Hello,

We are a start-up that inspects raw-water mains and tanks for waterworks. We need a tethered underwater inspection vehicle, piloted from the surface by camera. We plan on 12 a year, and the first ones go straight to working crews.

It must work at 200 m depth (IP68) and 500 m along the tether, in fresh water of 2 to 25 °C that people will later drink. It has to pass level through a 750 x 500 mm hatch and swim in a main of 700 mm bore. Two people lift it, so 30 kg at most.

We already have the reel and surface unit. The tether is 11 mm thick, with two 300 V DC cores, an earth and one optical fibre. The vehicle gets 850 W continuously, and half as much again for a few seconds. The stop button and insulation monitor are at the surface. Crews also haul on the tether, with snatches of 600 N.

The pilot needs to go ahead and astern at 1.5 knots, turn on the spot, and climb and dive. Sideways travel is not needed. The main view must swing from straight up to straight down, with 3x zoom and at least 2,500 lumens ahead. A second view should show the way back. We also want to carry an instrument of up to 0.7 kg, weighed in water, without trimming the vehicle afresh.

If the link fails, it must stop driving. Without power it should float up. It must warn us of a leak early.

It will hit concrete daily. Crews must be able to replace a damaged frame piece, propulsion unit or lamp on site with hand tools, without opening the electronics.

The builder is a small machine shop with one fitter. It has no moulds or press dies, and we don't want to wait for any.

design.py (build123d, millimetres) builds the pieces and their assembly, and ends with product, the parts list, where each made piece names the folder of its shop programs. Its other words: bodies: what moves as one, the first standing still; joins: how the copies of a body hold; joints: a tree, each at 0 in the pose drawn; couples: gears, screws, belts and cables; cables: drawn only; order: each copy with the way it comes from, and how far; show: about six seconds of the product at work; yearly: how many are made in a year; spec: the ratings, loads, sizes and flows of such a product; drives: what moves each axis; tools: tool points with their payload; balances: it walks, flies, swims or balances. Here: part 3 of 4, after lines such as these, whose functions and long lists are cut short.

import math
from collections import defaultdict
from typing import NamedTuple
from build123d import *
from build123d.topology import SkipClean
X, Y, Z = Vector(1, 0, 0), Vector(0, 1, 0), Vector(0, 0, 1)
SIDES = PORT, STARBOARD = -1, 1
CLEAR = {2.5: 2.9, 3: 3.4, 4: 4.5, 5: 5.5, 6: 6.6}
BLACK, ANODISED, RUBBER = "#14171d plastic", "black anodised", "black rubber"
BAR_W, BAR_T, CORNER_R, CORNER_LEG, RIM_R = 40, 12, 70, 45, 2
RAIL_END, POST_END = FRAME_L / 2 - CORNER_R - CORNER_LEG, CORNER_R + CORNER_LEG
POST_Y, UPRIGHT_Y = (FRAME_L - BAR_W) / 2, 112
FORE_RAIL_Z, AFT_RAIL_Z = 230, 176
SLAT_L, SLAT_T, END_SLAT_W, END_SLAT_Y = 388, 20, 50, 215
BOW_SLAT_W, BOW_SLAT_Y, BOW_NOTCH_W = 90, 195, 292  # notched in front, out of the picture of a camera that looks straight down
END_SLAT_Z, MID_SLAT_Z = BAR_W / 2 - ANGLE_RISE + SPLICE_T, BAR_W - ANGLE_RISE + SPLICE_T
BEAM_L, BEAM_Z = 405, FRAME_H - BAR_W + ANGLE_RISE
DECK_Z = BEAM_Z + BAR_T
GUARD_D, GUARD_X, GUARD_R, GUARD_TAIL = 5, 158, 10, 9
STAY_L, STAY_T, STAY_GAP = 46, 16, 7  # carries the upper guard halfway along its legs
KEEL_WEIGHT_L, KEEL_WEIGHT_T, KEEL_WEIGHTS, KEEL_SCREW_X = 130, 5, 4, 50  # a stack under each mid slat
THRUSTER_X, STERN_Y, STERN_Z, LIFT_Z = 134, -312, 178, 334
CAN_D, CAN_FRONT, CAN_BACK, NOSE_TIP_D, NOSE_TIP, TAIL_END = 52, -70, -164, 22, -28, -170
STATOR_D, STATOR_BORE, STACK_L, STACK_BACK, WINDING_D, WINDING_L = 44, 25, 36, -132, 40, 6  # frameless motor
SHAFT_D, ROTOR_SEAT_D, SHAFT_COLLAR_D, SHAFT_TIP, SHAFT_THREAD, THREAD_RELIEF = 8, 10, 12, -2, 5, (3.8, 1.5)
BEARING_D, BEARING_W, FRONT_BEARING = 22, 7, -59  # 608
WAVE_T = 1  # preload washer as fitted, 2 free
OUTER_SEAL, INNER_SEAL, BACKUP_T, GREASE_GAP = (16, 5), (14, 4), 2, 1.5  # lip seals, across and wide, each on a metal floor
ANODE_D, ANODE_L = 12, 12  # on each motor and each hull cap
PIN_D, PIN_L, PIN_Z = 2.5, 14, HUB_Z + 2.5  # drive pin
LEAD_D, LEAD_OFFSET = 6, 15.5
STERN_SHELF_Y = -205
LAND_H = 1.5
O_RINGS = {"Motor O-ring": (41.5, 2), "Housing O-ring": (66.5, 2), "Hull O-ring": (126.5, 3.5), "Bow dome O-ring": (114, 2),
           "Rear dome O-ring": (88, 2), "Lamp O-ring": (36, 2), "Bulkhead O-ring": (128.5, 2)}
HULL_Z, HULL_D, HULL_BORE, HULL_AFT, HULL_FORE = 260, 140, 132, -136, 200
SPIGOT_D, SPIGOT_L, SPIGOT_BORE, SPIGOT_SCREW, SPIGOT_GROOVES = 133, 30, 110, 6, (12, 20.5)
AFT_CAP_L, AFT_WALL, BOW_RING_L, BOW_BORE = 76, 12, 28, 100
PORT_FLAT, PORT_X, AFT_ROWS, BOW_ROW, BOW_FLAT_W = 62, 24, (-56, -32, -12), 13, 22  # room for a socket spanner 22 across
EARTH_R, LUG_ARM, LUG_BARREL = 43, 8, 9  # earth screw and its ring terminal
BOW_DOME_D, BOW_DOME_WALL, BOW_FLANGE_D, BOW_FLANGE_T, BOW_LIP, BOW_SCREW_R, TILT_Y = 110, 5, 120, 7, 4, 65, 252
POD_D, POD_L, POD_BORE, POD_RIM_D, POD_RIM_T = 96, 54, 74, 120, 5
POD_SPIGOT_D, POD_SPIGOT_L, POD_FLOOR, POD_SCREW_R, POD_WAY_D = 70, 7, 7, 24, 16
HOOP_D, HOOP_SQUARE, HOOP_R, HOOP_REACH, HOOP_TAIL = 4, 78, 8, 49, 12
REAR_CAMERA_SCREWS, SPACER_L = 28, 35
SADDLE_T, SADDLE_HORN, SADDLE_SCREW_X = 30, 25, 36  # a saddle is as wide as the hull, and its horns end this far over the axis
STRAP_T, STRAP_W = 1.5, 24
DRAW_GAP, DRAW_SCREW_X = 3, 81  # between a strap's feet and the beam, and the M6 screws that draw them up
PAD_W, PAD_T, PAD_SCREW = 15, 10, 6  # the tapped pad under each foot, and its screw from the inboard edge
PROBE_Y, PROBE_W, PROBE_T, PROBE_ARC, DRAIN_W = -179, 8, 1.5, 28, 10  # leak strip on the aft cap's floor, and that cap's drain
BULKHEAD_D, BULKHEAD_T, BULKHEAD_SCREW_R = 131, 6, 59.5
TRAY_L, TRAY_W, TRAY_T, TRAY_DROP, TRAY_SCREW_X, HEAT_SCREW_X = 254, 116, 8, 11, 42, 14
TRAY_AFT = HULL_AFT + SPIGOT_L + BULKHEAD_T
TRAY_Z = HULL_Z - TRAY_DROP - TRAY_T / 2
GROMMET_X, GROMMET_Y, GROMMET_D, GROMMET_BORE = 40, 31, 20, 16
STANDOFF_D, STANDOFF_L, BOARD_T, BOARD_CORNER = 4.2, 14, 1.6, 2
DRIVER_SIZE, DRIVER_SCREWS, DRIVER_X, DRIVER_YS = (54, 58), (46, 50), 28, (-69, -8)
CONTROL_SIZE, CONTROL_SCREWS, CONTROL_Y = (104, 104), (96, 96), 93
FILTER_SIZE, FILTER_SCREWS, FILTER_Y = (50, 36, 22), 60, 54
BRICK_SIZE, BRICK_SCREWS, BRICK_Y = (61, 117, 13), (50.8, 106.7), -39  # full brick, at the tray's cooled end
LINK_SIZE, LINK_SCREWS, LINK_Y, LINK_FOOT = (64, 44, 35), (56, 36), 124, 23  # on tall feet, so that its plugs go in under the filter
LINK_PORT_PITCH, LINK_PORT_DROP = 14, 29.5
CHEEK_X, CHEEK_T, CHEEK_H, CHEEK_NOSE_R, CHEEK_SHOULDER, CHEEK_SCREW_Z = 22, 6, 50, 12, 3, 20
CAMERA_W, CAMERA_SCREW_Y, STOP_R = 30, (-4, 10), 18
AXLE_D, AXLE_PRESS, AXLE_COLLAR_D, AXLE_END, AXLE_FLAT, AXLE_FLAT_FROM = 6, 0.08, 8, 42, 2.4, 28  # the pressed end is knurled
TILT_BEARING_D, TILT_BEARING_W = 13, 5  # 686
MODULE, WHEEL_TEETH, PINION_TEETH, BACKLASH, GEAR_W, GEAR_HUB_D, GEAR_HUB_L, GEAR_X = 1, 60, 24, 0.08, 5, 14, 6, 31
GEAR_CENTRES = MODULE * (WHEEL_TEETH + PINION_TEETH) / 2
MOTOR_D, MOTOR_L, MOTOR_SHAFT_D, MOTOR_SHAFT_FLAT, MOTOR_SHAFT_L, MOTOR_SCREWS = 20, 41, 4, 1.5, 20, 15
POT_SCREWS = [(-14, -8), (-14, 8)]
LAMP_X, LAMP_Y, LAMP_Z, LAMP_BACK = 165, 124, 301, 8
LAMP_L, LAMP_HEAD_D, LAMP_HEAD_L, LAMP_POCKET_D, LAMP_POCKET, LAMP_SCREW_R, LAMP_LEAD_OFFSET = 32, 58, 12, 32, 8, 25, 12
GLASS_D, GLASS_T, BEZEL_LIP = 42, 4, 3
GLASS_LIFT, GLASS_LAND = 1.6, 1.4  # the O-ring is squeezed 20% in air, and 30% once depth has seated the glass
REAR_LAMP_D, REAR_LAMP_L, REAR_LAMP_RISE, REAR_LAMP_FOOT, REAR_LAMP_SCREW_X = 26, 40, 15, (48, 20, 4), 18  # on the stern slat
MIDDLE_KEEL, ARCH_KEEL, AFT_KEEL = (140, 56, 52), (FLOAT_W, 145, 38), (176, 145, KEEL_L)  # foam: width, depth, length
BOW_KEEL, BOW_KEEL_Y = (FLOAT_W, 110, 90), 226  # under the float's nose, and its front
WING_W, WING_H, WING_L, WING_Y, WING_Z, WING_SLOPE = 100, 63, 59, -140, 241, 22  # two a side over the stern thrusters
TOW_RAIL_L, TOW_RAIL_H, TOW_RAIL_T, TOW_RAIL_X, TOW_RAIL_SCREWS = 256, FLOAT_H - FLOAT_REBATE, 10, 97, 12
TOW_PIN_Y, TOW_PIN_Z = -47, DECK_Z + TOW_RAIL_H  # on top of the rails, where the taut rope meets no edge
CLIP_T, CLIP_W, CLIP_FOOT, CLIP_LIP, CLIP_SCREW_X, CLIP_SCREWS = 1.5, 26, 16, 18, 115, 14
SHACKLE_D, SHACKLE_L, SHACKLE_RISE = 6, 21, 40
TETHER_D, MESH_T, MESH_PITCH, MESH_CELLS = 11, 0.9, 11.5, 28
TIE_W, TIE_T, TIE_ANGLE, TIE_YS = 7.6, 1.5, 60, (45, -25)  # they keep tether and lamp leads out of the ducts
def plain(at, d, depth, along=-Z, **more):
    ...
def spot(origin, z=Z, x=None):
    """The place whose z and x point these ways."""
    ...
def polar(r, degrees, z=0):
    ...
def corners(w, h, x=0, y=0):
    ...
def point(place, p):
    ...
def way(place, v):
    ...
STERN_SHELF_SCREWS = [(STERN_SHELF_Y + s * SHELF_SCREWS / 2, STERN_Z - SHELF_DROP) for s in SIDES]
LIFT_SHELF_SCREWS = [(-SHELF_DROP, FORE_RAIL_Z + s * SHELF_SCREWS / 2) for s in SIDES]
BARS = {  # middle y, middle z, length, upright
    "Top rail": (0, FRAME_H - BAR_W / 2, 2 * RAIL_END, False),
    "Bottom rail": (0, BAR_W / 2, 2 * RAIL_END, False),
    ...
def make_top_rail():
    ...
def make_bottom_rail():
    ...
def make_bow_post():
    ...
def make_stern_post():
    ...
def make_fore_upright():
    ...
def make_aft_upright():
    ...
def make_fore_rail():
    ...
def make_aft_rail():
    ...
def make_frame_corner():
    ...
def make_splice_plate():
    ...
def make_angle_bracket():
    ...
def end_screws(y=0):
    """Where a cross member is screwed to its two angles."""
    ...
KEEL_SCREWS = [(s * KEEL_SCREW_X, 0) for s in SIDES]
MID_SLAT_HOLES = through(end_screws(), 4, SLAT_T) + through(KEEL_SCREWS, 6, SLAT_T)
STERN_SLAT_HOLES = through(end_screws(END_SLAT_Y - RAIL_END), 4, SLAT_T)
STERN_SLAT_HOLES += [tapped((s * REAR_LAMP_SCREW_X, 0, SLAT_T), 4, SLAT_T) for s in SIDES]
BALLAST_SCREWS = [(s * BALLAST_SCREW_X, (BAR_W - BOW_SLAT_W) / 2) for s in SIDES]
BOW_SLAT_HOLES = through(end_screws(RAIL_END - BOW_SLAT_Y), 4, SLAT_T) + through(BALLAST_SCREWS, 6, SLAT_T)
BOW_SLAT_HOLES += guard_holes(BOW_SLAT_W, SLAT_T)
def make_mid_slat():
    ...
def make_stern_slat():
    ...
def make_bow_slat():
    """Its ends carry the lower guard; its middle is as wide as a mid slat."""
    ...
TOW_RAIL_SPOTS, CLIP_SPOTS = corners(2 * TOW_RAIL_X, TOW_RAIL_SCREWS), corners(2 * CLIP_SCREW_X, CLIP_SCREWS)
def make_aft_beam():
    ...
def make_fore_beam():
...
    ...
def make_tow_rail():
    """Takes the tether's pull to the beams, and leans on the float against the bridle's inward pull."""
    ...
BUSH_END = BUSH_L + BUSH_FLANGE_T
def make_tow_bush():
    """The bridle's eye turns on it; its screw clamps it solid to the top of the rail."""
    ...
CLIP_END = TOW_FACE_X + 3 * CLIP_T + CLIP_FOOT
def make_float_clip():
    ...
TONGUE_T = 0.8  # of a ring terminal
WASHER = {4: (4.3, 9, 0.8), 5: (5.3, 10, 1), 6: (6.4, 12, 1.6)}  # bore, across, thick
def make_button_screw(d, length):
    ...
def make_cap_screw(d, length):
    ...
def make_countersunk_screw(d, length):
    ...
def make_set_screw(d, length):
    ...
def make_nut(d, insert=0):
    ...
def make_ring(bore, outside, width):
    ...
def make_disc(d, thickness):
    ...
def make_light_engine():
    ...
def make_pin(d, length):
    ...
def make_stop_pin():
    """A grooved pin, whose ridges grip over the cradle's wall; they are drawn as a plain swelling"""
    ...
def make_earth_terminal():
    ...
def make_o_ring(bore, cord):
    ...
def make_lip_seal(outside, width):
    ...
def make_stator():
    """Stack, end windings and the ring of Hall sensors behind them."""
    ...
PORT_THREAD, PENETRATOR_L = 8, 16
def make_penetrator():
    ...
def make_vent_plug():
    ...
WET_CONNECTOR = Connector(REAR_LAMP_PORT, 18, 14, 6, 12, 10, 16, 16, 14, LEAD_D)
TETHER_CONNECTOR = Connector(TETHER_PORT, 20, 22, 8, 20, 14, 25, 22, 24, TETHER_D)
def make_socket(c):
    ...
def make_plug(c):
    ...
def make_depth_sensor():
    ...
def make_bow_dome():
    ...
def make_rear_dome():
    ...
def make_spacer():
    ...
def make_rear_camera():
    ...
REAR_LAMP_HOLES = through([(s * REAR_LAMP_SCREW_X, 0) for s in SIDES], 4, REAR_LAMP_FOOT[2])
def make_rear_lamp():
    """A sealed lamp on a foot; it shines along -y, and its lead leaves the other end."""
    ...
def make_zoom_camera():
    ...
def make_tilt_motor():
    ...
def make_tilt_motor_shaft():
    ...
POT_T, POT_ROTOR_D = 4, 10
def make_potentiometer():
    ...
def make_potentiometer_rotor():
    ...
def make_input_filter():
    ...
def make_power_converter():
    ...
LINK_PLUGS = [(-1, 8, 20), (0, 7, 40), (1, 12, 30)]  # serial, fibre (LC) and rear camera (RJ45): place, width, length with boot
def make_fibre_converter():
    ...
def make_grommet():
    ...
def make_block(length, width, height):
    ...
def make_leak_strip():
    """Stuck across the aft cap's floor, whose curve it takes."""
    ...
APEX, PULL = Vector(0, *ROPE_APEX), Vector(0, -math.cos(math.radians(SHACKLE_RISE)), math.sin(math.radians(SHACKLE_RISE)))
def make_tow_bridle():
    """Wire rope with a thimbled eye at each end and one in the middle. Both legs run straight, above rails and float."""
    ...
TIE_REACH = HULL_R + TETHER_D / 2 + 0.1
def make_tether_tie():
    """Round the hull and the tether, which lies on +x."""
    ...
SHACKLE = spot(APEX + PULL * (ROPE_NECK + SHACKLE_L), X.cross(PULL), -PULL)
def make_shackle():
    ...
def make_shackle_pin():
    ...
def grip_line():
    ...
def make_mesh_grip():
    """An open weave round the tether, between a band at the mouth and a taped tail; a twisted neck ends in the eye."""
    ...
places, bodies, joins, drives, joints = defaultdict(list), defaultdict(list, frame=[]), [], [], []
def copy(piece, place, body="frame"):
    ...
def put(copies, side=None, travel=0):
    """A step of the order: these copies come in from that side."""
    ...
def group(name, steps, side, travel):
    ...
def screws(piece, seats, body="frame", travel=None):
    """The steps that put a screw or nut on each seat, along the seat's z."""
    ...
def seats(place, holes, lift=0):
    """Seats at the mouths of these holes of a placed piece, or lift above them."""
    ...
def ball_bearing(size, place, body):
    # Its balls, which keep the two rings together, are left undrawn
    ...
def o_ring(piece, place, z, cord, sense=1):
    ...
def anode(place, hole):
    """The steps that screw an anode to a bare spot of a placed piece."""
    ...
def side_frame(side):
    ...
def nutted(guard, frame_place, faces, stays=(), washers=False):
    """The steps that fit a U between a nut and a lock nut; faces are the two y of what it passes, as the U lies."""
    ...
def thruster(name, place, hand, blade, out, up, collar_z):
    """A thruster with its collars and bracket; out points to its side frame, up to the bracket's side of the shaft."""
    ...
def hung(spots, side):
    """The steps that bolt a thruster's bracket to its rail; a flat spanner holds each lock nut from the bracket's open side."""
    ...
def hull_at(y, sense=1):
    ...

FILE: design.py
def tilt_unit():
    axis = Pos(0, TILT_Y, HULL_Z)
    outward = lambda side, x, y=0: axis * spot((side * x, y, 0), X * side, Z)
    cradle, camera = copy("Camera cradle", axis, "camera"), copy("Zoom camera", axis, "camera")
    axles = [copy("Stub axle", outward(s, 0), "camera") for s in SIDES]
    stop = copy("Stop pin", outward(STARBOARD, AXLE_ROOT, STOP_R), "camera")
    steps = [put(cradle), put(stop, X, 15), put(camera, Z, 30), *screws("Cap screw M3x8", seats(axis, CRADLE_HOLES[2:]), "camera")]
    joins.append([stop, cradle, "press"])
    motor_face = outward(PORT, CHEEK_X, -GEAR_CENTRES) * Rot(0, 0, 90)
    cheek_face = lambda side: axis * spot((side * (CHEEK_X + CHEEK_T), 0, 0), X * -side, Y)
    motor = copy("Tilt motor", motor_face)
    output = copy("Tilt motor shaft", outward(PORT, CHEEK_X, -GEAR_CENTRES) * Rot(0, 0, 180 / PINION_TEETH), "pinion")
    for side, axle in zip(SIDES, axles):
        cheek, bearing = copy("Tilt cheek", cheek_face(side)), ball_bearing(686, outward(side, CHEEK_X), "camera")
        parts = [put(cheek), put(bearing, X * -side, 10)]
        if side == PORT:
            parts += [put([motor, output], X, 25),
                      *screws("Cap screw M2.5x10", seats(motor_face, [plain((0, s * MOTOR_SCREWS / 2, CHEEK_T), 0, 0) for s in SIDES]))]
        steps += [put(axle, X * side, 10), *group(cheek + " with bearing", parts, X * side, 70)]
        joins.extend([[axle, cradle, "press"], [bearing[0], axle, "press"], [bearing[1], cheek, "press"]])
    wheel_at, pinion_at = outward(PORT, GEAR_X), outward(PORT, GEAR_X, -GEAR_CENTRES) * Rot(0, 0, 180 / PINION_TEETH)
    pot_at = axis * spot((CHEEK_X + CHEEK_T, 0, 0), X, Y)
    return steps + [
        put(copy("Tilt wheel", wheel_at, "camera"), -X, 15), put(copy("Tilt pinion", pinion_at, "pinion"), -X, 15),
        *screws("Set screw M3x5", [wheel_at * spot((AXLE_FLAT + 5, 0, SET_SCREW_Z), X)], "camera"),
        *screws("Set screw M3x5", [pinion_at * spot((MOTOR_SHAFT_FLAT + 5, 0, SET_SCREW_Z), X)], "pinion"),
        put([copy("Potentiometer", pot_at), copy("Potentiometer rotor", outward(STARBOARD, CHEEK_X + CHEEK_T), "camera")], X, 18),
        *screws("Cap screw M2.5x10", [pot_at * Pos(x, y, POT_T) for x, y in POT_SCREWS])]


BOARD_Z, TUBE_PROBE_Z = TRAY_Z + STANDOFF_L, HULL_Z - HULL_BORE / 2 + 5  # the tube's probe hangs under the drain, 1 over the floor


def electronics():
    under = lambda y: spot((0, y, TRAY_Z), -Z, X)
    hang = lambda spots, drop: [spot((x, y, TRAY_Z - drop), -Z) for x, y in spots]
    tray, posts = copy("Tray", Pos(0, 0, TRAY_Z)), [copy("Standoff", Pos(x, y, TRAY_Z)) for x, y in STANDOFFS]
    aft = hull_at(TRAY_AFT - BULKHEAD_T)
    wall, probe = copy("Aft bulkhead", aft), copy("Leak probe", spot((0, TRAY_AFT, TUBE_PROBE_Z), Y, X))
    joins.extend([[post, tray, "press"] for post in posts] + [[probe, wall, "glue"]])
    return [
        put(tray), put(posts, -Z, 15), put([copy("Grommet", Pos(s * GROMMET_X, GROMMET_Y, TRAY_Z)) for s in SIDES], Z, 10),
        put([copy("Input filter", under(FILTER_Y)), copy("Power converter", under(BRICK_Y)), copy("Fibre converter", under(LINK_Y))],
            -Z, 10),
        *screws("Cap screw M3x8", hang(FILTER_SPOTS, 2)), *screws("Cap screw M3x20", hang(BRICK_SPOTS, BRICK_SIZE[2])),
        *screws("Cap screw M3x30", hang(LINK_SPOTS, LINK_FOOT)),
        put([copy("Driver board", Pos(x, y, BOARD_Z)) for x, y in DRIVER_SPOTS] + [copy("Control board", Pos(0, CONTROL_Y, BOARD_Z))],
            Z, 10),
        *screws("Button screw M3x6", [Pos(x, y, BOARD_Z + BOARD_T) for x, y in STANDOFFS]),
        *group("aft bulkhead", [put(wall), put(probe, Y, 5)], -Y, 10),
        *screws("Cap screw M4x14", [aft * spot((x, y, 0), -Z) for x, y in AFT_TRAY_SCREWS])]

def camera_head():
    """The steps that build the bow bulkhead with the tilt unit, and screw it to the tray's front."""
    bow = hull_at(TRAY_AFT + TRAY_L)
    head = [put(copy("Bow bulkhead", bow)), put(o_ring("Bulkhead O-ring", bow, RIM_GROOVE_Z, 2), Y, 10),
            *group("tilt unit", tilt_unit(), Y, 10), *screws("Cap screw M3x12", [bow * spot((x, y, 0), -Z) for x, y in CHEEK_SCREWS])]
    return [*group("camera head", head, Y, 10), *screws("Cap screw M3x12", [bow * Pos(x, y, BULKHEAD_T) for x, y in TRAY_SCREWS])]


def rear_pod():
    pod = hull_at(HULL_AFT - AFT_CAP_L, -1)
    rim, posts = pod * Pos(0, 0, POD_L), corners(REAR_CAMERA_SCREWS, REAR_CAMERA_SCREWS)
    steps = [
        put(copy("Rear housing", pod)), put(o_ring("Housing O-ring", pod, POD_GROOVE, 2, -1), Y, 10),
        *screws("Camera spacer", [pod * Pos(x, y, POD_FLOOR) for x, y in posts], travel=60),
        put(copy("Rear camera", pod * Pos(0, 0, POD_FLOOR + SPACER_L)), -Y, 20),
        *screws("Button screw M3x6", [pod * Pos(x, y, POD_FLOOR + SPACER_L + BOARD_T) for x, y in posts], travel=25),
        put(copy("Rear dome O-ring", rim * Pos(0, 0, LAND_H / 2)), -Y, 20), put(copy("Rear dome", rim * Pos(0, 0, LAND_H)), -Y, 15),
        put(copy("Rear retainer", rim), -Y, 55),
        *screws("Cap screw M3x14", seats(rim, REAR_RETAINER_HOLES[:4]))]
    for s in SIDES:
        steps += nutted(("Guard hoop", GUARD_HOOP), rim * spot((s * HOOP_SQUARE / 2, 0, -HOOP_TAIL), X, Y),
                        (HOOP_TAIL - POD_RIM_T, HOOP_TAIL + REAR_RETAINER_T))
    return steps


def hull_rings(place, sense):
    return [put(o_ring("Hull O-ring", place, sense * z, 3.5, sense), Y * sense, 25) for z in SPIGOT_GROOVES]


def at_ports(piece, y, ports):
    """The step that fits this piece at each of these ports of the cap at y."""
    return put([copy(piece, hull_at(y) * spot(port.at, Y, X)) for port in ports], -Z, 25)


def hull():
    """The tube and the bow, which stay in the frame."""
    aft, bow = hull_at(HULL_AFT), hull_at(HULL_FORE)
    rim = bow * Pos(0, 0, BOW_RING_L)
    front = [put(copy("Bow ring", bow)), *hull_rings(bow, -1), at_ports("Vent plug", HULL_FORE, [VENT_PORT]), *anode(bow, BOW_ANODE)]
    return [
        put(copy("Hull tube", aft)), *group("bow ring", front, Y, 40), *screws("Button screw M4x8", seats(aft, BOW_TUBE_HOLES)),
        put(copy("Bow dome O-ring", rim * Pos(0, 0, LAND_H / 2)), Y, 10), put(copy("Bow dome", rim * Pos(0, 0, LAND_H)), Y, 10),
        put(copy("Bow retainer", rim), Y, 85), *screws("Cap screw M4x20", seats(rim, BOW_RETAINER_HOLES))]


def drawer():
    """The aft cap with the tray and both cameras, wired and tested on the bench; it slides into the finished vehicle from astern.

    The sockets' inner wires pass their ports with bare crimped contacts, and get their housings afterwards.
    For service: take off eight plugs, the vent plug and four screws, and pry it out. Float, straps and thrusters stay on.
    """
    aft = hull_at(HULL_AFT)
    cap, strip = copy("Aft cap", aft), copy("Leak strip", hull_at(PROBE_Y))
    joins.append([strip, cap, "glue"])
    parts = [
        put(cap), {"put": [strip], "path": [Z * 20, Y * 90]}, *hull_rings(aft, 1), at_ports("Tether socket", HULL_AFT, [TETHER_PORT]),
        at_ports("Thruster socket", HULL_AFT, THRUSTER_PORTS), at_ports("Lamp socket", HULL_AFT, LAMP_PORTS),
        at_ports("Depth sensor", HULL_AFT, [SENSOR_PORT]), at_ports("Lamp socket", HULL_AFT, [REAR_LAMP_PORT]), *anode(aft, AFT_ANODE),
        *group("rear camera", rear_pod(), -Y, 12), *screws("Cap screw M4x14", seats(aft, POD_SCREW_HOLES), travel=100),
        put(copy("Earth terminal", aft * Pos(EARTH_HOLE.at)), Y, 100),
        *screws("Cap screw M4x6", seats(aft, [EARTH_HOLE], TONGUE_T), travel=100),
        *group("electronics", electronics(), Y, 10),
        *screws("Cap screw M4x14", seats(aft, BULKHEAD_SEATS, BULKHEAD_T), travel=TRAY_L + 20), *camera_head()]
    return [*group("drawer", parts, -Y, 600), *screws("Button screw M4x8", seats(aft, AFT_TUBE_HOLES)),
            at_ports("Thruster plug", HULL_AFT, THRUSTER_PORTS), at_ports("Lamp plug", HULL_AFT, LAMP_PORTS + [REAR_LAMP_PORT]),
            at_ports("Tether plug", HULL_AFT, [TETHER_PORT])]


def floats():
    slab = copy("Float", Pos(0, 0, FLOAT_Z))
    middle, arch = MIDDLE_KEEL[2], ARCH_KEEL[2]
    fronts = [("Bow float", BOW_KEEL_Y), ("Arch float", middle + arch), ("Middle float", middle), ("Middle float", 0),
              ("Arch float", -middle), ("Aft float", FLOAT_TAPER_Y)]
    blocks = [copy(piece, spot((0, y, HULL_Z), -Y, X)) for piece, y in fronts]
    joins.extend([block, slab, "glue"] for block in blocks)
    steps = [put(slab), *(put(block, -Z, 10) for block in blocks)]
    for s in SIDES:
        wings = [copy("Wing float", spot((s * AFT_KEEL[0] / 2, WING_Y - (k + (s == PORT)) * WING_L, WING_Z), Y * -s, X * s))
                 for k in range(2)]
        joins.extend([*([wing, blocks[-1], "glue"] for wing in wings), [*wings, "glue"]])
        steps += [put(wing, X * s, 10) for wing in wings]
    return steps


def deck():
    """The two top beams with the hull under them and the float on them."""
    beams = [Pos(0, s * UPRIGHT_Y, BEAM_Z) for s in SIDES]
    steps = [{"group": "hull", "steps": hull()}, put("@hull")]
    for piece, beam, end in zip(("Aft beam", "Fore beam"), beams, SIDES):
        seat = spot((0, end * SADDLE_Y, HULL_Z), Y * end, X * -end)
        parts = [put(copy("Hull saddle", seat))]
        if piece == "Aft beam":
            key = seat * Pos(0, 0, SADDLE_T)
            parts += [put(copy("Hull key", key), -Y, 10), *screws("Countersunk screw M4x25", seats(key, KEY_HOLES))]
        parts += [put(copy(piece, beam), Z, 10),
                  *screws("Countersunk screw M4x25", [beam * Pos(s * SADDLE_SCREW_X, 0, BAR_T) for s in SIDES])]
        strap = copy("Hull strap", beam * spot((-STRAP_END, 0, -DRAW_GAP), -Z, X))
        liner = copy("Strap liner", hull_at(beam.position.Y))
        pads = [copy("Strap pad", beam * spot((s * PAD_X, 0, -DRAW_GAP - STRAP_T - PAD_T), Z, X * s)) for s in SIDES]
        steps += [*group(piece, parts, Z, 60), *group(strap + " with liner", [put(strap), put(liner, Y, 30)], -Z, 160), put(pads, -Z, 20),
                  *screws("Countersunk screw M6x30", [beam * Pos(s * DRAW_SCREW_X, 0, BAR_T) for s in SIDES])]
        joins.extend([[liner, strap, "glue"], [liner, "Hull tube-1", "clamp"]])
    under = lambda drop: [beam * spot((x, y, -drop), -Z) for beam in beams for x, y in TOW_RAIL_SPOTS]
    steps += [put([copy("Tow rail", spot((s * TOW_RAIL_X - TOW_RAIL_T / 2, 0, DECK_Z + TOW_RAIL_H / 2), X, Y)) for s in SIDES], Z, 10),
              *screws("Washer M4", under(0), travel=10), *screws("Button screw M4x25", under(WASHER[4][2])),
              *group("float", floats(), Z, 170),
              put([copy("Float clip", beam * spot((s * CLIP_END, 0, BAR_T), Z, X * -s)) for beam in beams for s in SIDES], Z, 50),
              *screws("Cap screw M4x20", [beam * Pos(x, y, BAR_T + CLIP_T) for beam in beams for x, y in CLIP_SPOTS]),
              *screws("Lock nut M4", [beam * spot((x, y, 0), -Z) for beam in beams for x, y in CLIP_SPOTS], travel=10)]
    return steps


def lamp_at(side):
    return spot((side * LAMP_X, LAMP_Y - LAMP_BACK, LAMP_Z), Y, X)


def lamp(side):
    place = lamp_at(side)
    rim, hold = place * Pos(0, 0, LAMP_L), spot((side * LAMP_X, LAMP_Y, LAMP_Z), Y * side, X * -side)
    body, led, clamp = copy("Lamp body", place), copy("Light engine", place * Pos(0, 0, LAMP_FLOOR)), copy("Lamp clamp", hold)
    joins.extend([[led, body, "glue"], [clamp, body, "clamp"]])
    parts = [put(body), put(led, Y, 15), put(copy("Lamp O-ring", rim * Pos(0, 0, GLASS_LIFT / 2)), Y, 5),
             put(copy("Lamp glass", rim * Pos(0, 0, GLASS_LIFT)), Y, 5), put(copy("Lamp bezel", rim), Y, 10),
             *screws("Button screw M3x16", seats(rim, BEZEL_HOLES)), put(clamp, -Y, 20),
             *screws("Cap screw M4x16", seats(hold, LAMP_CLAMP_HOLES[:1])), put(copy("Penetrator", place * spot(LAMP_PORT, -Z)), -Y, 12)]
    return [*group(body, parts, -Z, 90), *screws("Button screw M4x22", seats(hold, LAMP_CLAMP_HOLES[2:], BAR_T))]


def rear_lamp():
    foot = Pos(0, -END_SLAT_Y, END_SLAT_Z + SLAT_T)
    return [put(copy("Rear lamp", foot), Z, 20), *screws("Button screw M4x18", seats(foot, REAR_LAMP_HOLES))]


def tow_gear():
    bridle, shackle, grip = copy("Tow bridle", Location()), copy("Shackle", SHACKLE), copy("Mesh grip", Location())
    pin = copy("Shackle pin", SHACKLE * spot((SHACKLE_L, 2 * SHACKLE_D, 0), Y))
    hook_in = {"put": [shackle], "turn": {"at": SHACKLE.position, "axis": way(SHACKLE, Z), "angle": 90},
               "path": [PULL * 4, way(SHACKLE, Y) * -40]}
    faces = [Pos(s * TOW_RAIL_X, TOW_PIN_Y, TOW_PIN_Z) for s in SIDES]
    steps = [*group("tow gear", [put(grip), hook_in, put(bridle, -PULL, 20), put(pin, way(SHACKLE, Y), 28)], Z, 40),
             *screws("Tow bush", faces, travel=12), *screws("Button screw M5x20", [face * Pos(0, 0, BUSH_END) for face in faces])]
    joins.extend([[bridle, "Tow bush-1", "linked"], [bridle, "Tow bush-2", "linked"], [bridle, pin, "linked"], [grip, shackle, "linked"]])
    return steps


# Thrusters are turned about their shafts so that no strut meets the bracket
STERN = {s: spot((s * THRUSTER_X, STERN_Y, STERN_Z), -Y, X) * Rot(0, 0, 75) for s in SIDES}
LIFT = {s: spot((s * THRUSTER_X, 0, LIFT_Z), Z, X * s) * Rot(0, 0, 5) for s in SIDES}
SIDE_NAMES = {PORT: "port", STARBOARD: "starboard"}


def vehicle():
    slats = [("Stern slat", -END_SLAT_Y, END_SLAT_Z, STERN_SLAT_HOLES), ("Mid slat", -UPRIGHT_Y, MID_SLAT_Z, MID_SLAT_HOLES),
             ("Mid slat", UPRIGHT_Y, MID_SLAT_Z, MID_SLAT_HOLES), ("Bow slat", BOW_SLAT_Y, END_SLAT_Z, BOW_SLAT_HOLES)]
    steps = [{"group": "port side", "steps": side_frame(PORT)}, put("@port side"),
             put([copy(piece, Pos(0, y, z)) for piece, y, z, _ in slats], X, 50), *group("starboard side", side_frame(STARBOARD), X, 50)]
    for _, y, z, holes in slats:
        steps += screws("Button screw M4x25", seats(Pos(0, y, z), holes[:4]), travel=70)
    steps += [put(copy("Bow weight", Pos(0, BOW_SLAT_Y + BALLAST_SCREWS[0][1], END_SLAT_Z + SLAT_T)), Z, 30),
              *screws("Washer M6", [spot((x, BOW_SLAT_Y + v, END_SLAT_Z), -Z) for x, v in BALLAST_SCREWS], travel=10),
              *screws("Button screw M6x30", [spot((x, BOW_SLAT_Y + v, END_SLAT_Z - WASHER[6][2]), -Z) for x, v in BALLAST_SCREWS])]
    for y in (-UPRIGHT_Y, UPRIGHT_Y):
        levels = [MID_SLAT_Z - (k + 1) * KEEL_WEIGHT_T for k in range(KEEL_WEIGHTS)]
        bolts = lambda z, sense: [spot((x, y, z), Z * sense) for x, _ in KEEL_SCREWS]
        steps += [*(put(copy("Keel weight", Pos(0, y, z)), -Z, 10) for z in levels), *screws("Button screw M6x50", bolts(levels[-1], -1)),
                  *screws("Washer M6", bolts(MID_SLAT_Z + SLAT_T, 1), travel=15),
                  *screws("Lock nut M6", bolts(MID_SLAT_Z + SLAT_T + WASHER[6][2], 1), travel=15)]
    for s in SIDES:
        name = SIDE_NAMES[s] + " stern propeller"
        steps += [*group(name, thruster(name, STERN[s], s, -90 if s == PORT else -65, X * s, Z, STERN_Y - STERN_SHELF_Y), X * -s, 60),
                  *hung(STERN_SHELF_SCREWS, s)]
    for s in SIDES:
        name = SIDE_NAMES[s] + " lift propeller"
        steps += [*group(name, thruster(name, LIFT[s], -s, 75, X * s, Y, FORE_RAIL_Z - LIFT_Z), X * -s, 60), *hung(LIFT_SHELF_SCREWS, s)]
    steps += [*group("deck", deck(), Z, 200),
              *screws("Button screw M4x18", [Pos(x, s * UPRIGHT_Y, DECK_Z) for s in SIDES for x, _ in end_screws()]), *lamp(PORT),
              *lamp(STARBOARD), *rear_lamp()]
    stays = [spot((s * STAY_X, RAIL_END, GUARD_Z + STAY_T / 2), -Z, X * s) for s in SIDES]
    steps += nutted(("Lower guard", LOWER_GUARD), Pos(0, LOWER_GUARD_FROM, END_SLAT_Z + SLAT_T / 2), (GUARD_TAIL, GUARD_TAIL + BOW_SLAT_W),
                    washers=True)
    steps += nutted(("Upper guard", UPPER_GUARD), Pos(0, UPPER_GUARD_FROM, GUARD_Z), (GUARD_TAIL, GUARD_TAIL + BAR_W),
                    [copy("Guard stay", stay) for stay in stays], washers=True)
    steps += screws("Button screw M4x22", [seat for stay in stays for seat in seats(stay, STAY_HOLES[:2])])
    ties = [copy("Tether tie", hull_at(y) * Rot(0, 0, TIE_ANGLE)) for y in TIE_YS]
    joins.extend([tie, "Hull tube-1", "tie"] for tie in ties)
    return steps + drawer() + tow_gear() + [{"put": [tie], "in_place": "tied"} for tie in ties]


order = vehicle()

# ---------------------------------------------------------------- cables

# Sockets, from the middle of their board
DRIVER_SOCKETS = {"motor": (0, -20), "command": (0, 21)}
CONTROL_SOCKETS = {"supply": (43, -22), "link": (-44, -24), "depth": (-44, -8), "leak": (-44, 7), "payload": (-44, 21),
                   "cap leak": (-34, -16), "rear lamp": (0, 20), "tilt": (-9, 43), "angle": (9, 43),
                   **{("lamp", s): (s * 28, 43) for s in SIDES}, **{("driver", k): (x, -43) for k, x in enumerate((-10, 10, -30, 30))}}
SOCKET_Z = BOARD_Z + BOARD_T + 1


def socket(name, height=SOCKET_Z):
    x, y = CONTROL_SOCKETS[name]
    return Vector(x, CONTROL_Y + y, height)


def driver_socket(k, name, height=SOCKET_Z):
    return Vector(*DRIVER_SPOTS[k], height) + Vector(DRIVER_SOCKETS[name])


def lead(d, route, finish=RUBBER, bend=None):
    """A cable along straight runs, with its corners rounded to the bend's radius, or to 3.3 diameters."""
    route, bend = [Vector(p) for p in route], bend or 3.3 * d
    runs = [(b - a).normalized() for a, b in zip(route, route[1:])]
    through = [(route[0], runs[0])]
    for corner, before, after in zip(route[1:], runs, runs[1:]):
        half = math.radians(before.get_angle(after)) / 2
        reach, bulge = bend * math.tan(half), bend * (1 / math.cos(half) - 1)
        for p, heading in ((corner - before * reach, before),
                           (corner + (after - before).normalized() * bulge, (before + after).normalized()),
                           (corner + after * reach, after)):
            if (p - through[-1][0]).length > d / 2:
                through.append((p, heading))
    through = [t for t in through if (t[0] - route[-1]).length > d / 2] + [(route[-1], runs[-1])]
    return {"d": d, "finish": finish, "through": [["frame", p, heading] for p, heading in through]}


def to_plug(side, row):
    """The last two points of a wet lead, up into its plug."""
    return [(side * PORT_X, ROW_YS[row], z) for z in (UNDER_PLUGS, PLUG_END)]


def from_socket(side, row, height):
    """The first two points of a dry lead, up from its socket."""
    return [(side * PORT_X, ROW_YS[row], z) for z in (PORTS_Z + WET_CONNECTOR.thread_l, height)]


def thruster_leads(side, place, outside, row, k, height):
    """From the stator through the tail cap to a plug on the aft cap, and from that plug's socket to driver k."""
    tail = lambda z: point(place, (TAIL_PORT.X, 0, z))
    return [lead(LEAD_D, [tail(STACK_BACK - WINDING_L - 3), tail(TAIL_END - PENETRATOR_L - 24), *outside, *to_plug(side, row)]),
            lead(5, [*from_socket(side, row, height), driver_socket(k, "motor", height), driver_socket(k, "motor")])]


def lamp_leads(side, before, after):
    """From a lamp down to the ties, beside the tether to a plug on the aft cap, and from that plug's socket to the control board."""
    back = point(lamp_at(side), LAMP_PORT - Z * (PENETRATOR_L + 22))
    tied = [point(hull_at(y), polar(HULL_R + LEAD_D / 2 + 0.1, TIE_ANGLE - side * 7)) for y in (TIE_YS[0] + 24, TIE_YS[1] - 24)]
    return [lead(LEAD_D, [point(lamp_at(side), LAMP_PORT + Z * LAMP_FLOOR), back, (side * 104, back.Y, back.Z), *before, *tied, *after,
                          *to_plug(side, 2)]),
            lead(2.5, [*from_socket(side, 2, 250), (side * 14, -125, 296), (side * 14, 70, 296), socket(("lamp", side), 296),
                       socket(("lamp", side))], "red plastic")]


def tether():
    line, arch = grip_line(), [Vector(p) for p in TETHER_ARCH]
    arch = [line @ 0, *arch, TIED[0]]
    through = [(line @ 1 + (line % 1) * 40, -(line % 1))] + [(line @ (k / 12), -(line % (k / 12))) for k in range(12, -1, -1)]
    through += [(p, ((p - a).normalized() + (b - p).normalized()).normalized()) for a, p, b in zip(arch, arch[1:], arch[2:])]
    lowest = Vector(0, TETHER_Y + TETHER_BEND, TETHER_LOW)
    drop = (lowest - TIED[-1]).normalized()
    through += [(p, -Y) for p in TIED] + [((TIED[-1] + lowest) / 2, drop * 2 * drop.dot(-Y) + Y), (lowest, -Y)]
    sag = TETHER_BEND * (1 - math.cos(math.radians(45)))
    through += [(Vector(0, TETHER_Y + sag, TETHER_LOW + sag), (Z - Y).normalized())]
    through += [(Vector(0, TETHER_Y, z), Z) for z in (TETHER_LOW + TETHER_BEND, PORTS_Z - TETHER_CONNECTOR.reach)]
    return {"d": TETHER_D, "finish": "#f0e53c rubber", "through": [["frame", p, heading] for p, heading in through]}


PORTS_Z, ROW_YS = HULL_Z - PORT_FLAT, [HULL_AFT + z for z in AFT_ROWS]
TETHER_Y, TETHER_BEND, TETHER_LOW, TETHER_IN = ROW_YS[0], 50, 86, PORTS_Z + TETHER_CONNECTOR.thread_l
TIED = [point(hull_at(y), polar(TIE_REACH, TIE_ANGLE)) for y in TIE_YS]
PLUG_END = PORTS_Z - WET_CONNECTOR.reach
REAR_LAMP_BACK = Vector(0, REAR_LAMP_L / 2 - END_SLAT_Y, END_SLAT_Z + SLAT_T + REAR_LAMP_RISE)
UNDER_PLUGS, FIBRE_BEND = PLUG_END - 24, 20
TETHER_ARCH = [(-10, -140, 470), (-30, -77, 483), (-50, 1, 497), (-65, 72, 495), (-80, 150, 472), (-92, 219, 430), (-100, 266, 384),
               (-106, 291, 322), (-106, 284, 256), (-100, 248, 193), (-80, 198, 158), (-36, 150, 158), (12, 102, 178)]
FILTER_AFT, BRICK_Z, LINK_Z = FILTER_Y - FILTER_SIZE[1] / 2, TRAY_Z - BRICK_SIZE[2], TRAY_Z - LINK_PORT_DROP
EARTH_Y, GROMMET = HULL_AFT + AFT_FLOOR + LUG_BARREL, Vector(-GROMMET_X, GROMMET_Y)
SERIAL_PLUG, FIBRE_PLUG, CAMERA_PLUG = (Vector(k * LINK_PORT_PITCH, LINK_Y - LINK_SIZE[1] / 2 - length, LINK_Z)
                                        for k, _, length in LINK_PLUGS)
MOTOR_Y, STRIP_END = TILT_Y - GEAR_CENTRES, point(hull_at(PROBE_Y), polar(SPIGOT_BORE / 2 - PROBE_T, 88 + PROBE_ARC / 2))

# Rails and leads. The stop button, contactor and insulation monitor are in the surface unit: they cut the 300 V, and so every drive.
#   300 V          2.8 A at full thrust, 4.2 A peak: tether cores > plug and socket > fused input filter > isolated converter
#   earth          third core of the tether > its own screw in the aft cap, for the insulation monitor
#   48 V, 25 A     16.5 A at full thrust, 24.3 A with all four peaks at once
#                  converter > control board > one 10 A fuse and a six-core lead for each driver board
#                  (3.9 A each, 5.8 A peak, with a serial and a reset core)
#                  driver board > socket and plug > eight-core lead > three phases and three Hall sensors of its stator
#                  each driver reads its current at 0.5 V/A and holds it to 5.8 A; at 6.7 A a comparator cuts the pulse by itself
#                  control board > a 0.75 A fuse and a dimmer for each lamp > socket and plug > lamp (0.3 A)
#                  the rear lamp takes 0.1 A, which the controller takes off the thrusters
#   12 V, 1.5 A    regulator on the control board, behind its own 2 A fuse, a diode and 440 uF that bridge a dip of 40 ms
#                  regulator > tilt motor through its bridge, which limits it to 0.3 A, or 1 N m at the stop
#                  regulator > fibre converter, which feeds both cameras over their network leads
#                  regulator > 0.5 A fuse > socket for a payload, with a serial line; its lead would take the rear lamp's port
#   5 V, 0.3 A     regulator on the control board > controller, potentiometer, leak strip in the aft cap, leak probe in the tube
#   3.3 V          regulator on the control board > attitude sensor and depth sensor (24 bits, 2 mm a count), both on the I2C bus
#   heat           58 W at full thrust > tray > aft bulkhead > aft cap > water; the converter's base stays within 45 K of the water
#   light          tether fibre > fibre converter > cameras, and the controller's serial port
#                  the controller's watchdog stops the thrusters when the link is lost
cables = [
    tether(),
    *(c for s in SIDES for c in thruster_leads(s, STERN[s], [(s * 85, -92, 140), (s * 72, ROW_YS[0], UNDER_PLUGS)], 0, 2 + (s > 0), 301)),
    *(c for s in SIDES for c in thruster_leads(s, LIFT[s], [(s * 80, -40, 110), (s * 52, -135, 122)], 1, int(s > 0), 288)),
    *(lead(4, [socket(("driver", k)), socket(("driver", k), 284), *([(s * 10, DRIVER_YS[1] - 17, 284)] if k < 2 else []),
               driver_socket(k, "command", 284), driver_socket(k, "command")]) for k, s in enumerate(SIDES * 2)),
    *lamp_leads(PORT, [(-104, 78, 178), (0, 72, 178)], [(-24, -90, 170), (-24, -112, UNDER_PLUGS)]),
    *lamp_leads(STARBOARD, [(104, 78, 186), (62, 98, 190)], [(44, -85, 182), (30, -112, UNDER_PLUGS)]),
    lead(LEAD_D, [REAR_LAMP_BACK, REAR_LAMP_BACK + Y * 30, (-28, -150, 75), (0, ROW_YS[2], 118), (0, ROW_YS[2], PLUG_END)]),
    lead(2.5, [(-1, ROW_YS[2], PORTS_Z + WET_CONNECTOR.thread_l), (-1, ROW_YS[2], 250), (0, -125, 304), socket("rear lamp", 304),
               socket("rear lamp")], "red plastic"),
    lead(2.5, [(0, TETHER_Y - 4, TETHER_IN), (0, TETHER_Y - 4, 230), (16, -182, 250), (LUG_ARM, -176, HULL_Z + EARTH_R),
               (LUG_ARM, EARTH_Y, HULL_Z + EARTH_R)], "green plastic"),
    lead(4, [(-4, TETHER_Y, TETHER_IN), (-4, TETHER_Y, 233), (-8, -110, 227), (-8, FILTER_AFT, 227)], "orange plastic"),
    lead(2, [(3, TETHER_Y, TETHER_IN), (3, TETHER_Y, 243), (3, -90, 220), FIBRE_PLUG - Y * 40, FIBRE_PLUG], "yellow plastic", FIBRE_BEND),
    lead(4, [(8, FILTER_AFT, BRICK_Z + 6), (8, BRICK_Y + BRICK_SIZE[1] / 2, BRICK_Z + 6)], "orange plastic"),
    lead(6, [(22, -18, BRICK_Z), (22, -18, BRICK_Z - 24), (GROMMET_X, GROMMET_Y, BRICK_Z - 12), (GROMMET_X, GROMMET_Y, 286),
             socket("supply", 286), socket("supply")], "red plastic"),
    lead(3, [socket("link"), socket("link", 274), GROMMET + (4, 3, 274), GROMMET + (4, 3, 218), SERIAL_PLUG - Y * 24, SERIAL_PLUG],
         "grey plastic"),
    lead(2.5, [(0, ROW_YS[1], PORTS_Z + PORT_THREAD + 4), (0, ROW_YS[1], 221), (-12, -148, 220), (-18, -90, 219), (-40, -25, 224),
               GROMMET + (-1, -3, 228), GROMMET + (-1, -3, 281), socket("depth", 281), socket("depth")], "grey plastic"),
    lead(2, [STRIP_END, (STRIP_END.X, PROBE_Y, 215), (-13, -98, 213), (-29, -50, 217), (-42, -10, 219), GROMMET + (-1, 5, 223),
             GROMMET + (-1, 5, 278), socket("cap leak", 278), socket("cap leak")], "grey plastic"),
    lead(2, [(0, TRAY_AFT + 6, TUBE_PROBE_Z), (0, -80, TUBE_PROBE_Z), (-34, -45, 214), (-49, -9, 229), GROMMET + (-6, 2, 232),
             GROMMET + (-6, 2, 287), socket("leak", 287), socket("leak")], "grey plastic"),
    lead(3, [(0, HULL_AFT - AFT_CAP_L - POD_FLOOR - SPACER_L, HULL_Z), (0, -175, HULL_Z), (12, -130, 226), (11, -80, 218),
             (11, 20, LINK_Z), CAMERA_PLUG - Y * 20, CAMERA_PLUG], "blue plastic"),
    lead(2.5, [(14, MOTOR_Y, HULL_Z + MOTOR_D / 2), (14, MOTOR_Y, 284), (6, 190, 298), (-5, 165, 305), socket("tilt", 305), socket("tilt")],
         "red plastic"),
    lead(2.5, [(CHEEK_X + CHEEK_T + 2, TILT_Y - 18, HULL_Z), (34, 220, HULL_Z), (33, 204, 291), (4, 170, 310), socket("angle", 310),
               socket("angle")], "grey plastic"),
]
# The camera's lead leaves its top and arches over the gearmotor, with slack for both ends of the tilt
camera_lead = lead(3, [(-6, MOTOR_Y - 24, 282), (-6, MOTOR_Y - 24, LINK_Z), (-6, LINK_Y + LINK_SIZE[1] / 2, LINK_Z)], "blue plastic")
camera_lead["through"] = [["camera", [-6, TILT_Y, HULL_Z + CAMERA_W / 2], [0, 0, 1]], ["frame", [-6, MOTOR_Y + 6, 304], [0, -1, 0]],
                          *camera_lead["through"]]
cables.append(camera_lead)

if __name__ == "__main__":
    def copies(name, shape):
        return [place * shape for place in places[name]]

    assembly = Compound(children=[
        *copies("Top rail", make_top_rail()),  # Top rail
        *copies("Bottom rail", make_bottom_rail()),  # Bottom rail
        *copies("Bow post", make_bow_post()),  # Bow post
        *copies("Stern post", make_stern_post()),  # Stern post

        *copies("Fore upright", make_fore_upright()),  # Fore upright
        *copies("Aft upright", make_aft_upright()),  # Aft upright
        *copies("Fore rail", make_fore_rail()),  # Fore rail
        *copies("Aft rail", make_aft_rail()),  # Aft rail
        *copies("Frame corner", make_frame_corner()),  # Frame corner
        *copies("Splice plate", make_splice_plate()),  # Splice plate
        *copies("Angle bracket", make_angle_bracket()),  # Angle bracket
        *copies("Trim weight", make_trim_weight()),  # Trim weight
        *copies("Button screw M4x18", make_button_screw(4, 18)),  # Button screw M4x18
        *copies("Stern slat", make_stern_slat()),  # Stern slat
        *copies("Mid slat", make_mid_slat()),  # Mid slat
        *copies("Bow slat", make_bow_slat()),  # Bow slat
        *copies("Button screw M4x25", make_button_screw(4, 25)),  # Button screw M4x25
        *copies("Bow weight", make_bow_weight()),  # Bow weight
        *copies("Washer M6", make_ring(*WASHER[6])),  # Washer M6
        *copies("Button screw M6x30", make_button_screw(6, 30)),  # Button screw M6x30
        *copies("Keel weight", make_keel_weight()),  # Keel weight
        *copies("Button screw M6x50", make_button_screw(6, 50)),  # Button screw M6x50
        *copies("Motor can", make_motor_can()),  # Motor can
        *copies("Stator", make_stator()),  # Stator
        *copies("Tail cap", make_tail_cap()),  # Tail cap
        *copies("Motor nose", make_motor_nose()),  # Motor nose
        *copies("Propeller shaft", make_propeller_shaft()),  # Propeller shaft
        *copies("Rotor", make_ring(ROTOR_SEAT_D, STATOR_BORE - 1, STACK_L)),  # Rotor
        *copies("Bearing 608 inner ring", make_ring(SHAFT_D, 12.5, BEARING_W)),  # Bearing 608 inner ring
        *copies("Bearing 608 outer ring", make_ring(12.6, BEARING_D, BEARING_W)),  # Bearing 608 outer ring
        *copies("Lip seal", make_lip_seal(*OUTER_SEAL)),  # Lip seal
        *copies("Inner lip seal", make_lip_seal(*INNER_SEAL)),  # Inner lip seal
        *copies("Backup ring", make_backup_ring()),  # Backup ring
        *copies("Drive pin", make_pin(PIN_D, PIN_L)),  # Drive pin
        *copies("Clamp collar", make_clamp_collar()),  # Clamp collar
        *copies("Motor O-ring", make_o_ring(*O_RINGS["Motor O-ring"])),  # Motor O-ring
        *copies("Penetrator", make_penetrator()),  # Penetrator
        *copies("Anode", make_ring(CLEAR[4], ANODE_D, ANODE_L)),  # Anode
        *copies("Button screw M3x8", make_button_screw(3, 8)),  # Button screw M3x8
        *copies("Wave washer", make_ring(17.5, BEARING_D - 0.5, WAVE_T)),  # Wave washer
        *copies("Duct strut", make_duct_strut()),  # Duct strut
        *copies("Button screw M3x12", make_button_screw(3, 12)),  # Button screw M3x12
        *copies("Thruster bracket", make_thruster_bracket()),  # Thruster bracket
        *copies("Cap screw M4x20", make_cap_screw(4, 20)),  # Cap screw M4x20
        *copies("Cap screw M4x10", make_cap_screw(4, 10)),  # Cap screw M4x10
        *copies("Left propeller", make_left_propeller()),  # Left propeller
        *copies("Washer M5", make_ring(*WASHER[5])),  # Washer M5
        *copies("Lock nut M6", make_nut(6, 1.8)),  # Lock nut M6
        *copies("Duct", make_duct()),  # Duct
        *copies("Button screw M3x6", make_button_screw(3, 6)),  # Button screw M3x6
        *copies("Button screw M4x22", make_button_screw(4, 22)),  # Button screw M4x22
        *copies("Lock nut M4", make_nut(4, 1.8)),  # Lock nut M4
        *copies("Right propeller", make_right_propeller()),  # Right propeller
        *copies("Bow ring", make_bow_ring()),  # Bow ring
        *copies("Hull O-ring", make_o_ring(*O_RINGS["Hull O-ring"])),  # Hull O-ring
        *copies("Vent plug", make_vent_plug()),  # Vent plug
        *copies("Aft cap", make_aft_cap()),  # Aft cap
        *copies("Tether socket", make_socket(TETHER_CONNECTOR)),  # Tether socket
        *copies("Tether plug", make_plug(TETHER_CONNECTOR)),  # Tether plug
        *copies("Thruster socket", make_socket(WET_CONNECTOR)),  # Thruster socket
        *copies("Thruster plug", make_plug(WET_CONNECTOR)),  # Thruster plug
        *copies("Lamp socket", make_socket(WET_CONNECTOR)),  # Lamp socket
        *copies("Lamp plug", make_plug(WET_CONNECTOR)),  # Lamp plug
        *copies("Depth sensor", make_depth_sensor()),  # Depth sensor
        *copies("Rear housing", make_rear_housing()),  # Rear housing
        *copies("Housing O-ring", make_o_ring(*O_RINGS["Housing O-ring"])),  # Housing O-ring
        *copies("Camera spacer", make_spacer()),  # Camera spacer
        *copies("Rear camera", make_rear_camera()),  # Rear camera
        *copies("Rear dome O-ring", make_o_ring(*O_RINGS["Rear dome O-ring"])),  # Rear dome O-ring
        *copies("Rear dome", make_rear_dome()),  # Rear dome
        *copies("Rear retainer", make_rear_retainer()),  # Rear retainer
        *copies("Cap screw M3x14", make_cap_screw(3, 14)),  # Cap screw M3x14
        *copies("Nut M4", make_nut(4)),  # Nut M4
        *copies("Guard hoop", make_guard_hoop()),  # Guard hoop
        *copies("Cap screw M4x14", make_cap_screw(4, 14)),  # Cap screw M4x14
        *copies("Earth terminal", make_earth_terminal()),  # Earth terminal
        *copies("Cap screw M4x6", make_cap_screw(4, 6)),  # Cap screw M4x6
        *copies("Tray", make_tray()),  # Tray
        *copies("Standoff", make_ring(3, STANDOFF_D, STANDOFF_L)),  # Standoff
        *copies("Aft bulkhead", make_aft_bulkhead()),  # Aft bulkhead
        *copies("Leak probe", make_block(14, 8, 6)),  # Leak probe
        *copies("Leak strip", make_leak_strip()),  # Leak strip
        *copies("Bow bulkhead", make_bow_bulkhead()),  # Bow bulkhead
        *copies("Bulkhead O-ring", make_o_ring(*O_RINGS["Bulkhead O-ring"])),  # Bulkhead O-ring
        *copies("Camera cradle", make_camera_cradle()),  # Camera cradle
        *copies("Zoom camera", make_zoom_camera()),  # Zoom camera
        *copies("Stub axle", make_stub_axle()),  # Stub axle
        *copies("Stop pin", make_stop_pin()),  # Stop pin
        *copies("Cap screw M3x8", make_cap_screw(3, 8)),  # Cap screw M3x8
        *copies("Tilt motor", make_tilt_motor()),  # Tilt motor
        *copies("Tilt motor shaft", make_tilt_motor_shaft()),  # Tilt motor shaft
        *copies("Tilt cheek", make_tilt_cheek()),  # Tilt cheek
        *copies("Bearing 686 inner ring", make_ring(AXLE_D, 8.2, TILT_BEARING_W)),  # Bearing 686 inner ring
        *copies("Bearing 686 outer ring", make_ring(8.3, TILT_BEARING_D, TILT_BEARING_W)),  # Bearing 686 outer ring
        *copies("Cap screw M2.5x10", make_cap_screw(2.5, 10)),  # Cap screw M2.5x10
        *copies("Tilt wheel", make_tilt_wheel()),  # Tilt wheel
        *copies("Tilt pinion", make_tilt_pinion()),  # Tilt pinion
        *copies("Set screw M3x5", make_set_screw(3, 5)),  # Set screw M3x5
        *copies("Potentiometer", make_potentiometer()),  # Potentiometer
        *copies("Potentiometer rotor", make_potentiometer_rotor()),  # Potentiometer rotor
        *copies("Cap screw M3x12", make_cap_screw(3, 12)),  # Cap screw M3x12
        *copies("Grommet", make_grommet()),  # Grommet
        *copies("Input filter", make_input_filter()),  # Input filter
        *copies("Power converter", make_power_converter()),  # Power converter
        *copies("Fibre converter", make_fibre_converter()),  # Fibre converter
        *copies("Cap screw M3x20", make_cap_screw(3, 20)),  # Cap screw M3x20
        *copies("Cap screw M3x30", make_cap_screw(3, 30)),  # Cap screw M3x30
        *copies("Driver board", make_driver_board()),  # Driver board
        *copies("Control board", make_control_board()),  # Control board
        *copies("Hull tube", make_hull_tube()),  # Hull tube
        *copies("Button screw M4x8", make_button_screw(4, 8)),  # Button screw M4x8
        *copies("Bow dome O-ring", make_o_ring(*O_RINGS["Bow dome O-ring"])),  # Bow dome O-ring
        *copies("Bow dome", make_bow_dome()),  # Bow dome
        *copies("Bow retainer", make_bow_retainer()),  # Bow retainer
        *copies("Hull saddle", make_hull_saddle()),  # Hull saddle
        *copies("Hull key", make_hull_key()),  # Hull key
        *copies("Aft beam", make_aft_beam()),  # Aft beam
        *copies("Countersunk screw M4x25", make_countersunk_screw(4, 25)),  # Countersunk screw M4x25
        *copies("Hull strap", make_hull_strap()),  # Hull strap
        *copies("Strap liner", make_strap_liner()),  # Strap liner
        *copies("Strap pad", make_strap_pad()),  # Strap pad
        *copies("Countersunk screw M6x30", make_countersunk_screw(6, 30)),  # Countersunk screw M6x30
        *copies("Washer M4", make_ring(*WASHER[4])),  # Washer M4
        *copies("Fore beam", make_fore_beam()),  # Fore beam
        *copies("Tow rail", make_tow_rail()),  # Tow rail
        *copies("Float", make_float()),  # Float
        *copies("Arch float", make_arch_float()),  # Arch float
        *copies("Middle float", make_middle_float()),  # Middle float
        *copies("Aft float", make_aft_float()),  # Aft float
        *copies("Bow float", make_bow_float()),  # Bow float
        *copies("Wing float", make_wing_float()),  # Wing float
        *copies("Float clip", make_float_clip()),  # Float clip
        *copies("Lamp body", make_lamp_body()),  # Lamp body
        *copies("Light engine", make_light_engine()),  # Light engine
        *copies("Lamp O-ring", make_o_ring(*O_RINGS["Lamp O-ring"])),  # Lamp O-ring
        *copies("Lamp glass", make_disc(GLASS_D, GLASS_T)),  # Lamp glass
        *copies("Lamp bezel", make_lamp_bezel()),  # Lamp bezel
        *copies("Button screw M3x16", make_button_screw(3, 16)),  # Button screw M3x16
        *copies("Lamp clamp", make_lamp_clamp()),  # Lamp clamp
        *copies("Rear lamp", make_rear_lamp()),  # Rear lamp
        *copies("Cap screw M4x16", make_cap_screw(4, 16)),  # Cap screw M4x16
        *copies("Nut M5", make_nut(5)),  # Nut M5
        *copies("Lower guard", make_lower_guard()),  # Lower guard
        *copies("Lock nut M5", make_nut(5, 1.5)),  # Lock nut M5
        *copies("Guard stay", make_guard_stay()),  # Guard stay
        *copies("Upper guard", make_upper_guard()),  # Upper guard
        *copies("Tether tie", make_tether_tie()),  # Tether tie
        *copies("Tow bridle", make_tow_bridle()),  # Tow bridle
        *copies("Shackle", make_shackle()),  # Shackle
        *copies("Mesh grip", make_mesh_grip()),  # Mesh grip
        *copies("Shackle pin", make_shackle_pin()),  # Shackle pin
        *copies("Tow bush", make_tow_bush()),  # Tow bush
        *copies("Button screw M5x20", make_button_screw(5, 20)),  # Button screw M5x20
    ])


def made(name, material, finish):
    return {name: {"folder": name.lower().replace(" ", "_"), "material": material, "finish": finish}}


def thread(male, d, pitch, start, end):
    return {"male": male, "d": d, "pitch": pitch, "from": start, "to": end}


def port_thread(d=10, pitch=1, length=PORT_THREAD):
    return [thread(True, d, pitch, [0, 0, 0], [0, 0, -length])]


def connector(name, c, what, socket_grams, plug_grams):
    """The entries of a wet socket and its plug."""
    nose = lambda male: [thread(male, c.nose_d, 1, [0, 0, c.hex_l], [0, 0, c.hex_l + c.nose_l])]
    return {f"{name} socket": unit(f"subsea bulkhead socket M{c.port.d} x {c.port.pitch} with face O-ring, keyed, {what}", ALUMINIUM,
                                   ANODISED, socket_grams, threads=port_thread(c.port.d, c.port.pitch, c.thread_l) + nose(True)),
            f"{name} plug": unit(f"subsea plug with locking sleeve, moulded on {c.cable_d} mm cable, keyed, {what}", "acetal (POM)",
                                 "black plastic", plug_grams, threads=nose(False))}


def unit(name, material, finish, grams, **more):
    return {"bought": name, "material": material, "finish": finish, "grams": grams, **more}


STEEL, ALUMINIUM = "stainless steel 316", "aluminium 6061-T6"
MADE = [  # material, finish, pieces
    ("PP", BLACK, [*BARS, "Frame corner", "Mid slat", "Stern slat", "Bow slat", "Aft beam", "Fore beam", "Hull saddle", "Guard stay"]),
    (STEEL, "blackened steel", ["Trim weight", "Bow weight", "Keel weight"]),
    (STEEL, "stainless steel", ["Lower guard", "Upper guard", "Guard hoop", "Duct strut", "Thruster bracket", "Hull strap", "Float clip",
                                "Stub axle", "Tow bush"]),
    (STEEL, "chrome", ["Propeller shaft"]),
    (ALUMINIUM, ANODISED, ["Splice plate", "Angle bracket", "Tilt wheel", "Motor can", "Motor nose", "Tail cap", "Hull tube", "Aft cap",
                           "Bow ring", "Bow retainer", "Lamp body", "Lamp bezel", "Lamp clamp", "Tow rail", "Camera cradle", "Tray",
                           "Backup ring", "Hull key", "Strap pad"]),
    (ALUMINIUM, "polished aluminium", ["Rear housing", "Rear retainer"]),
    (ALUMINIUM, "aluminium", ["Clamp collar", "Aft bulkhead", "Bow bulkhead", "Tilt cheek"]),
    ("rubber EPDM", RUBBER, ["Strap liner"]),
    ("brass C360", "brass", ["Tilt pinion"]),
    ("PVC", "#b4cbdc plastic", ["Duct"]),
    ("PA12", "#7cc0ea plastic", ["Left propeller", "Right propeller"]),
    ("foam", "#1d2129 plastic", ["Float", "Middle float", "Arch float", "Aft float", "Bow float", "Wing float"]),
    ("FR4", "green", ["Driver board", "Control board"]),
]
STANDARD = {"Button screw": "ISO7380", "Cap screw": "ISO4762", "Countersunk screw": "ISO10642", "Set screw": "ISO4026", "Nut": "ISO4032",
            "Lock nut": "ISO10511", "Washer": "ISO7089"}
MOTOR_KIT = "frameless brushless motor 48 V 3.9 A, 150 W 0.58 N m 2500 rpm, 44 x 36 stack, with Hall sensors"
GEARMOTOR = "DC gear motor 12 V 2 W, 20 mm, 488:1, 30 rpm, 0.25 N m"
POTENTIOMETER = "hollow-shaft potentiometer 10k"

product = {
    "name": "Tethered inspection ROV",
    "yearly": 12,
    "pieces": {
        **{name: entry for material, finish, names in MADE for piece in names for name, entry in made(piece, material, finish).items()},
        **{name: {"bought": f"{STANDARD[kind]} {name.split()[-1]}", "material": STEEL, "finish": "stainless steel"}
           for name in places if (kind := name.rpartition(" ")[0]) in STANDARD},
        **{f"Bearing {size} {ring} ring": {"bought": f"BEARING {size}"} for size in (608, 686) for ring in ("inner", "outer")},
        **{name: {"bought": f"ORING {bore}x{cord}", "material": "rubber EPDM", "finish": RUBBER} for name, (bore, cord) in O_RINGS.items()},
        # The drive pin slips in, and the hub shuts it in
        "Drive pin": {"bought": f"ISO2338 {PIN_D}x{PIN_L}", "material": STEEL, "finish": "stainless steel"},
        "Stop pin": unit("grooved pin ISO 8741, 3 x 12", STEEL, "stainless steel", 0.7),
        # 60 N as fitted; drawn as a plain ring of that height
        "Wave washer": unit("bearing preload wave washer 21.5 x 17.5, 2 high when free", "stainless spring steel 301",
                            "stainless steel", 0.4),
        "Earth terminal": unit("upright ring terminal M4 with locking teeth, for 1.5 mm2", "copper", "tin", 1),
        **connector("Thruster", WET_CONNECTOR, "8 ways, 60 V, three of 10 A, 600 m", 12, 10),
        **connector("Lamp", WET_CONNECTOR, "2 ways, 60 V 10 A, 600 m", 11, 9),
        **connector("Tether", TETHER_CONNECTOR, "two cores of 600 V 10 A, earth and one fibre, 600 m", 40, 45),
        "Anode": unit(f"magnesium anode {ANODE_D} x {ANODE_L} for fresh water", "magnesium", "aluminium", 2),
        "Tether tie": unit("cable tie 7.6 x 550", "PA6", "black plastic", 6, flexible=True),
        "Standoff": {"bought": f"STANDOFF M3x{STANDOFF_L}"},
        "Stator": unit(MOTOR_KIT, "electrical steel M270-35A", "copper", 290),
        "Rotor": unit(MOTOR_KIT, "steel C45", "nickel", 100),
        **{name: unit(f"rotary shaft seal {SHAFT_D} x {d} x {w}, PTFE lip in an EPDM body, 25 bar", "rubber EPDM", RUBBER, grams)
           for name, (d, w), grams in (("Lip seal", OUTER_SEAL, 1.5), ("Inner lip seal", INNER_SEAL, 1))},
        "Penetrator": unit("subsea cable gland M10 x 1 with face O-ring, for 6 mm cable", ALUMINIUM, ANODISED, 8, threads=port_thread()),
        "Vent plug": unit("vacuum test plug M10 x 1 with face O-ring", ALUMINIUM, ANODISED, 8, threads=port_thread()),
        "Depth sensor": unit("digital pressure sensor 30 bar, M10 x 1 with face O-ring, 3.3 V, I2C, 24 bits", ALUMINIUM, ANODISED, 8,
                             threads=port_thread(length=PORT_THREAD + 4)),
        "Grommet": unit("open grommet for a 20 mm hole in 8 mm plate", "rubber EPDM", RUBBER, 1.5),
        "Leak probe": unit("self-adhesive leak sensor 5 V", "ABS", "white plastic", 1),
        "Leak strip": unit("self-adhesive leak sensor strip 5 V, 27 x 8", "PET", "white plastic", 0.5),
        "Bow dome": unit("optical dome port 110 x 5, cast acrylic, 300 m", "acrylic", "clear", 162),
        "Rear dome": unit("optical dome port 82 x 4, cast acrylic, 300 m", "acrylic", "clear", 59),
        "Zoom camera": unit("HD network camera block, 3x optical zoom, 12 V 3 W", ALUMINIUM, "black paint", 65,
                            threads=[thread(False, 3, 0.5, [0, y, -CAMERA_W / 2], [0, y, 5 - CAMERA_W / 2]) for y in CAMERA_SCREW_Y]),
        "Rear camera": unit("fixed-focus network board camera 38 x 38, 12 V 1.5 W", "FR4", "black plastic", 18),
        "Camera spacer": unit("hexagon spacer M3 x 35, male and female", "brass C360", "blackened steel", 7,
                              threads=port_thread(3, 0.5, 6) + [thread(False, 3, 0.5, [0, 0, SPACER_L], [0, 0, SPACER_L - 7])]),
        "Tilt motor": unit(GEARMOTOR, "steel C45", "zinc steel", 44,
                           threads=[thread(False, 2.5, 0.45, [0, s * MOTOR_SCREWS / 2, 0], [0, s * MOTOR_SCREWS / 2, -5]) for s in SIDES]),
        "Tilt motor shaft": unit(GEARMOTOR, "steel C45", "steel", 3),
        "Potentiometer": unit(POTENTIOMETER, "PBT-GF30", "blue plastic", 3),
        "Potentiometer rotor": unit(POTENTIOMETER, "acetal (POM)", "white plastic", 0.3),
        "Input filter": unit("DC input filter 400 V 6 A with fuse and bleed resistors", "steel DC01", "zinc steel", 75),
        "Power converter": unit("isolated DC converter, full brick, 200 to 400 V in, 48 V 25 A out, 94%, with thermal cut-out", ALUMINIUM,
                                "black plastic", 230),
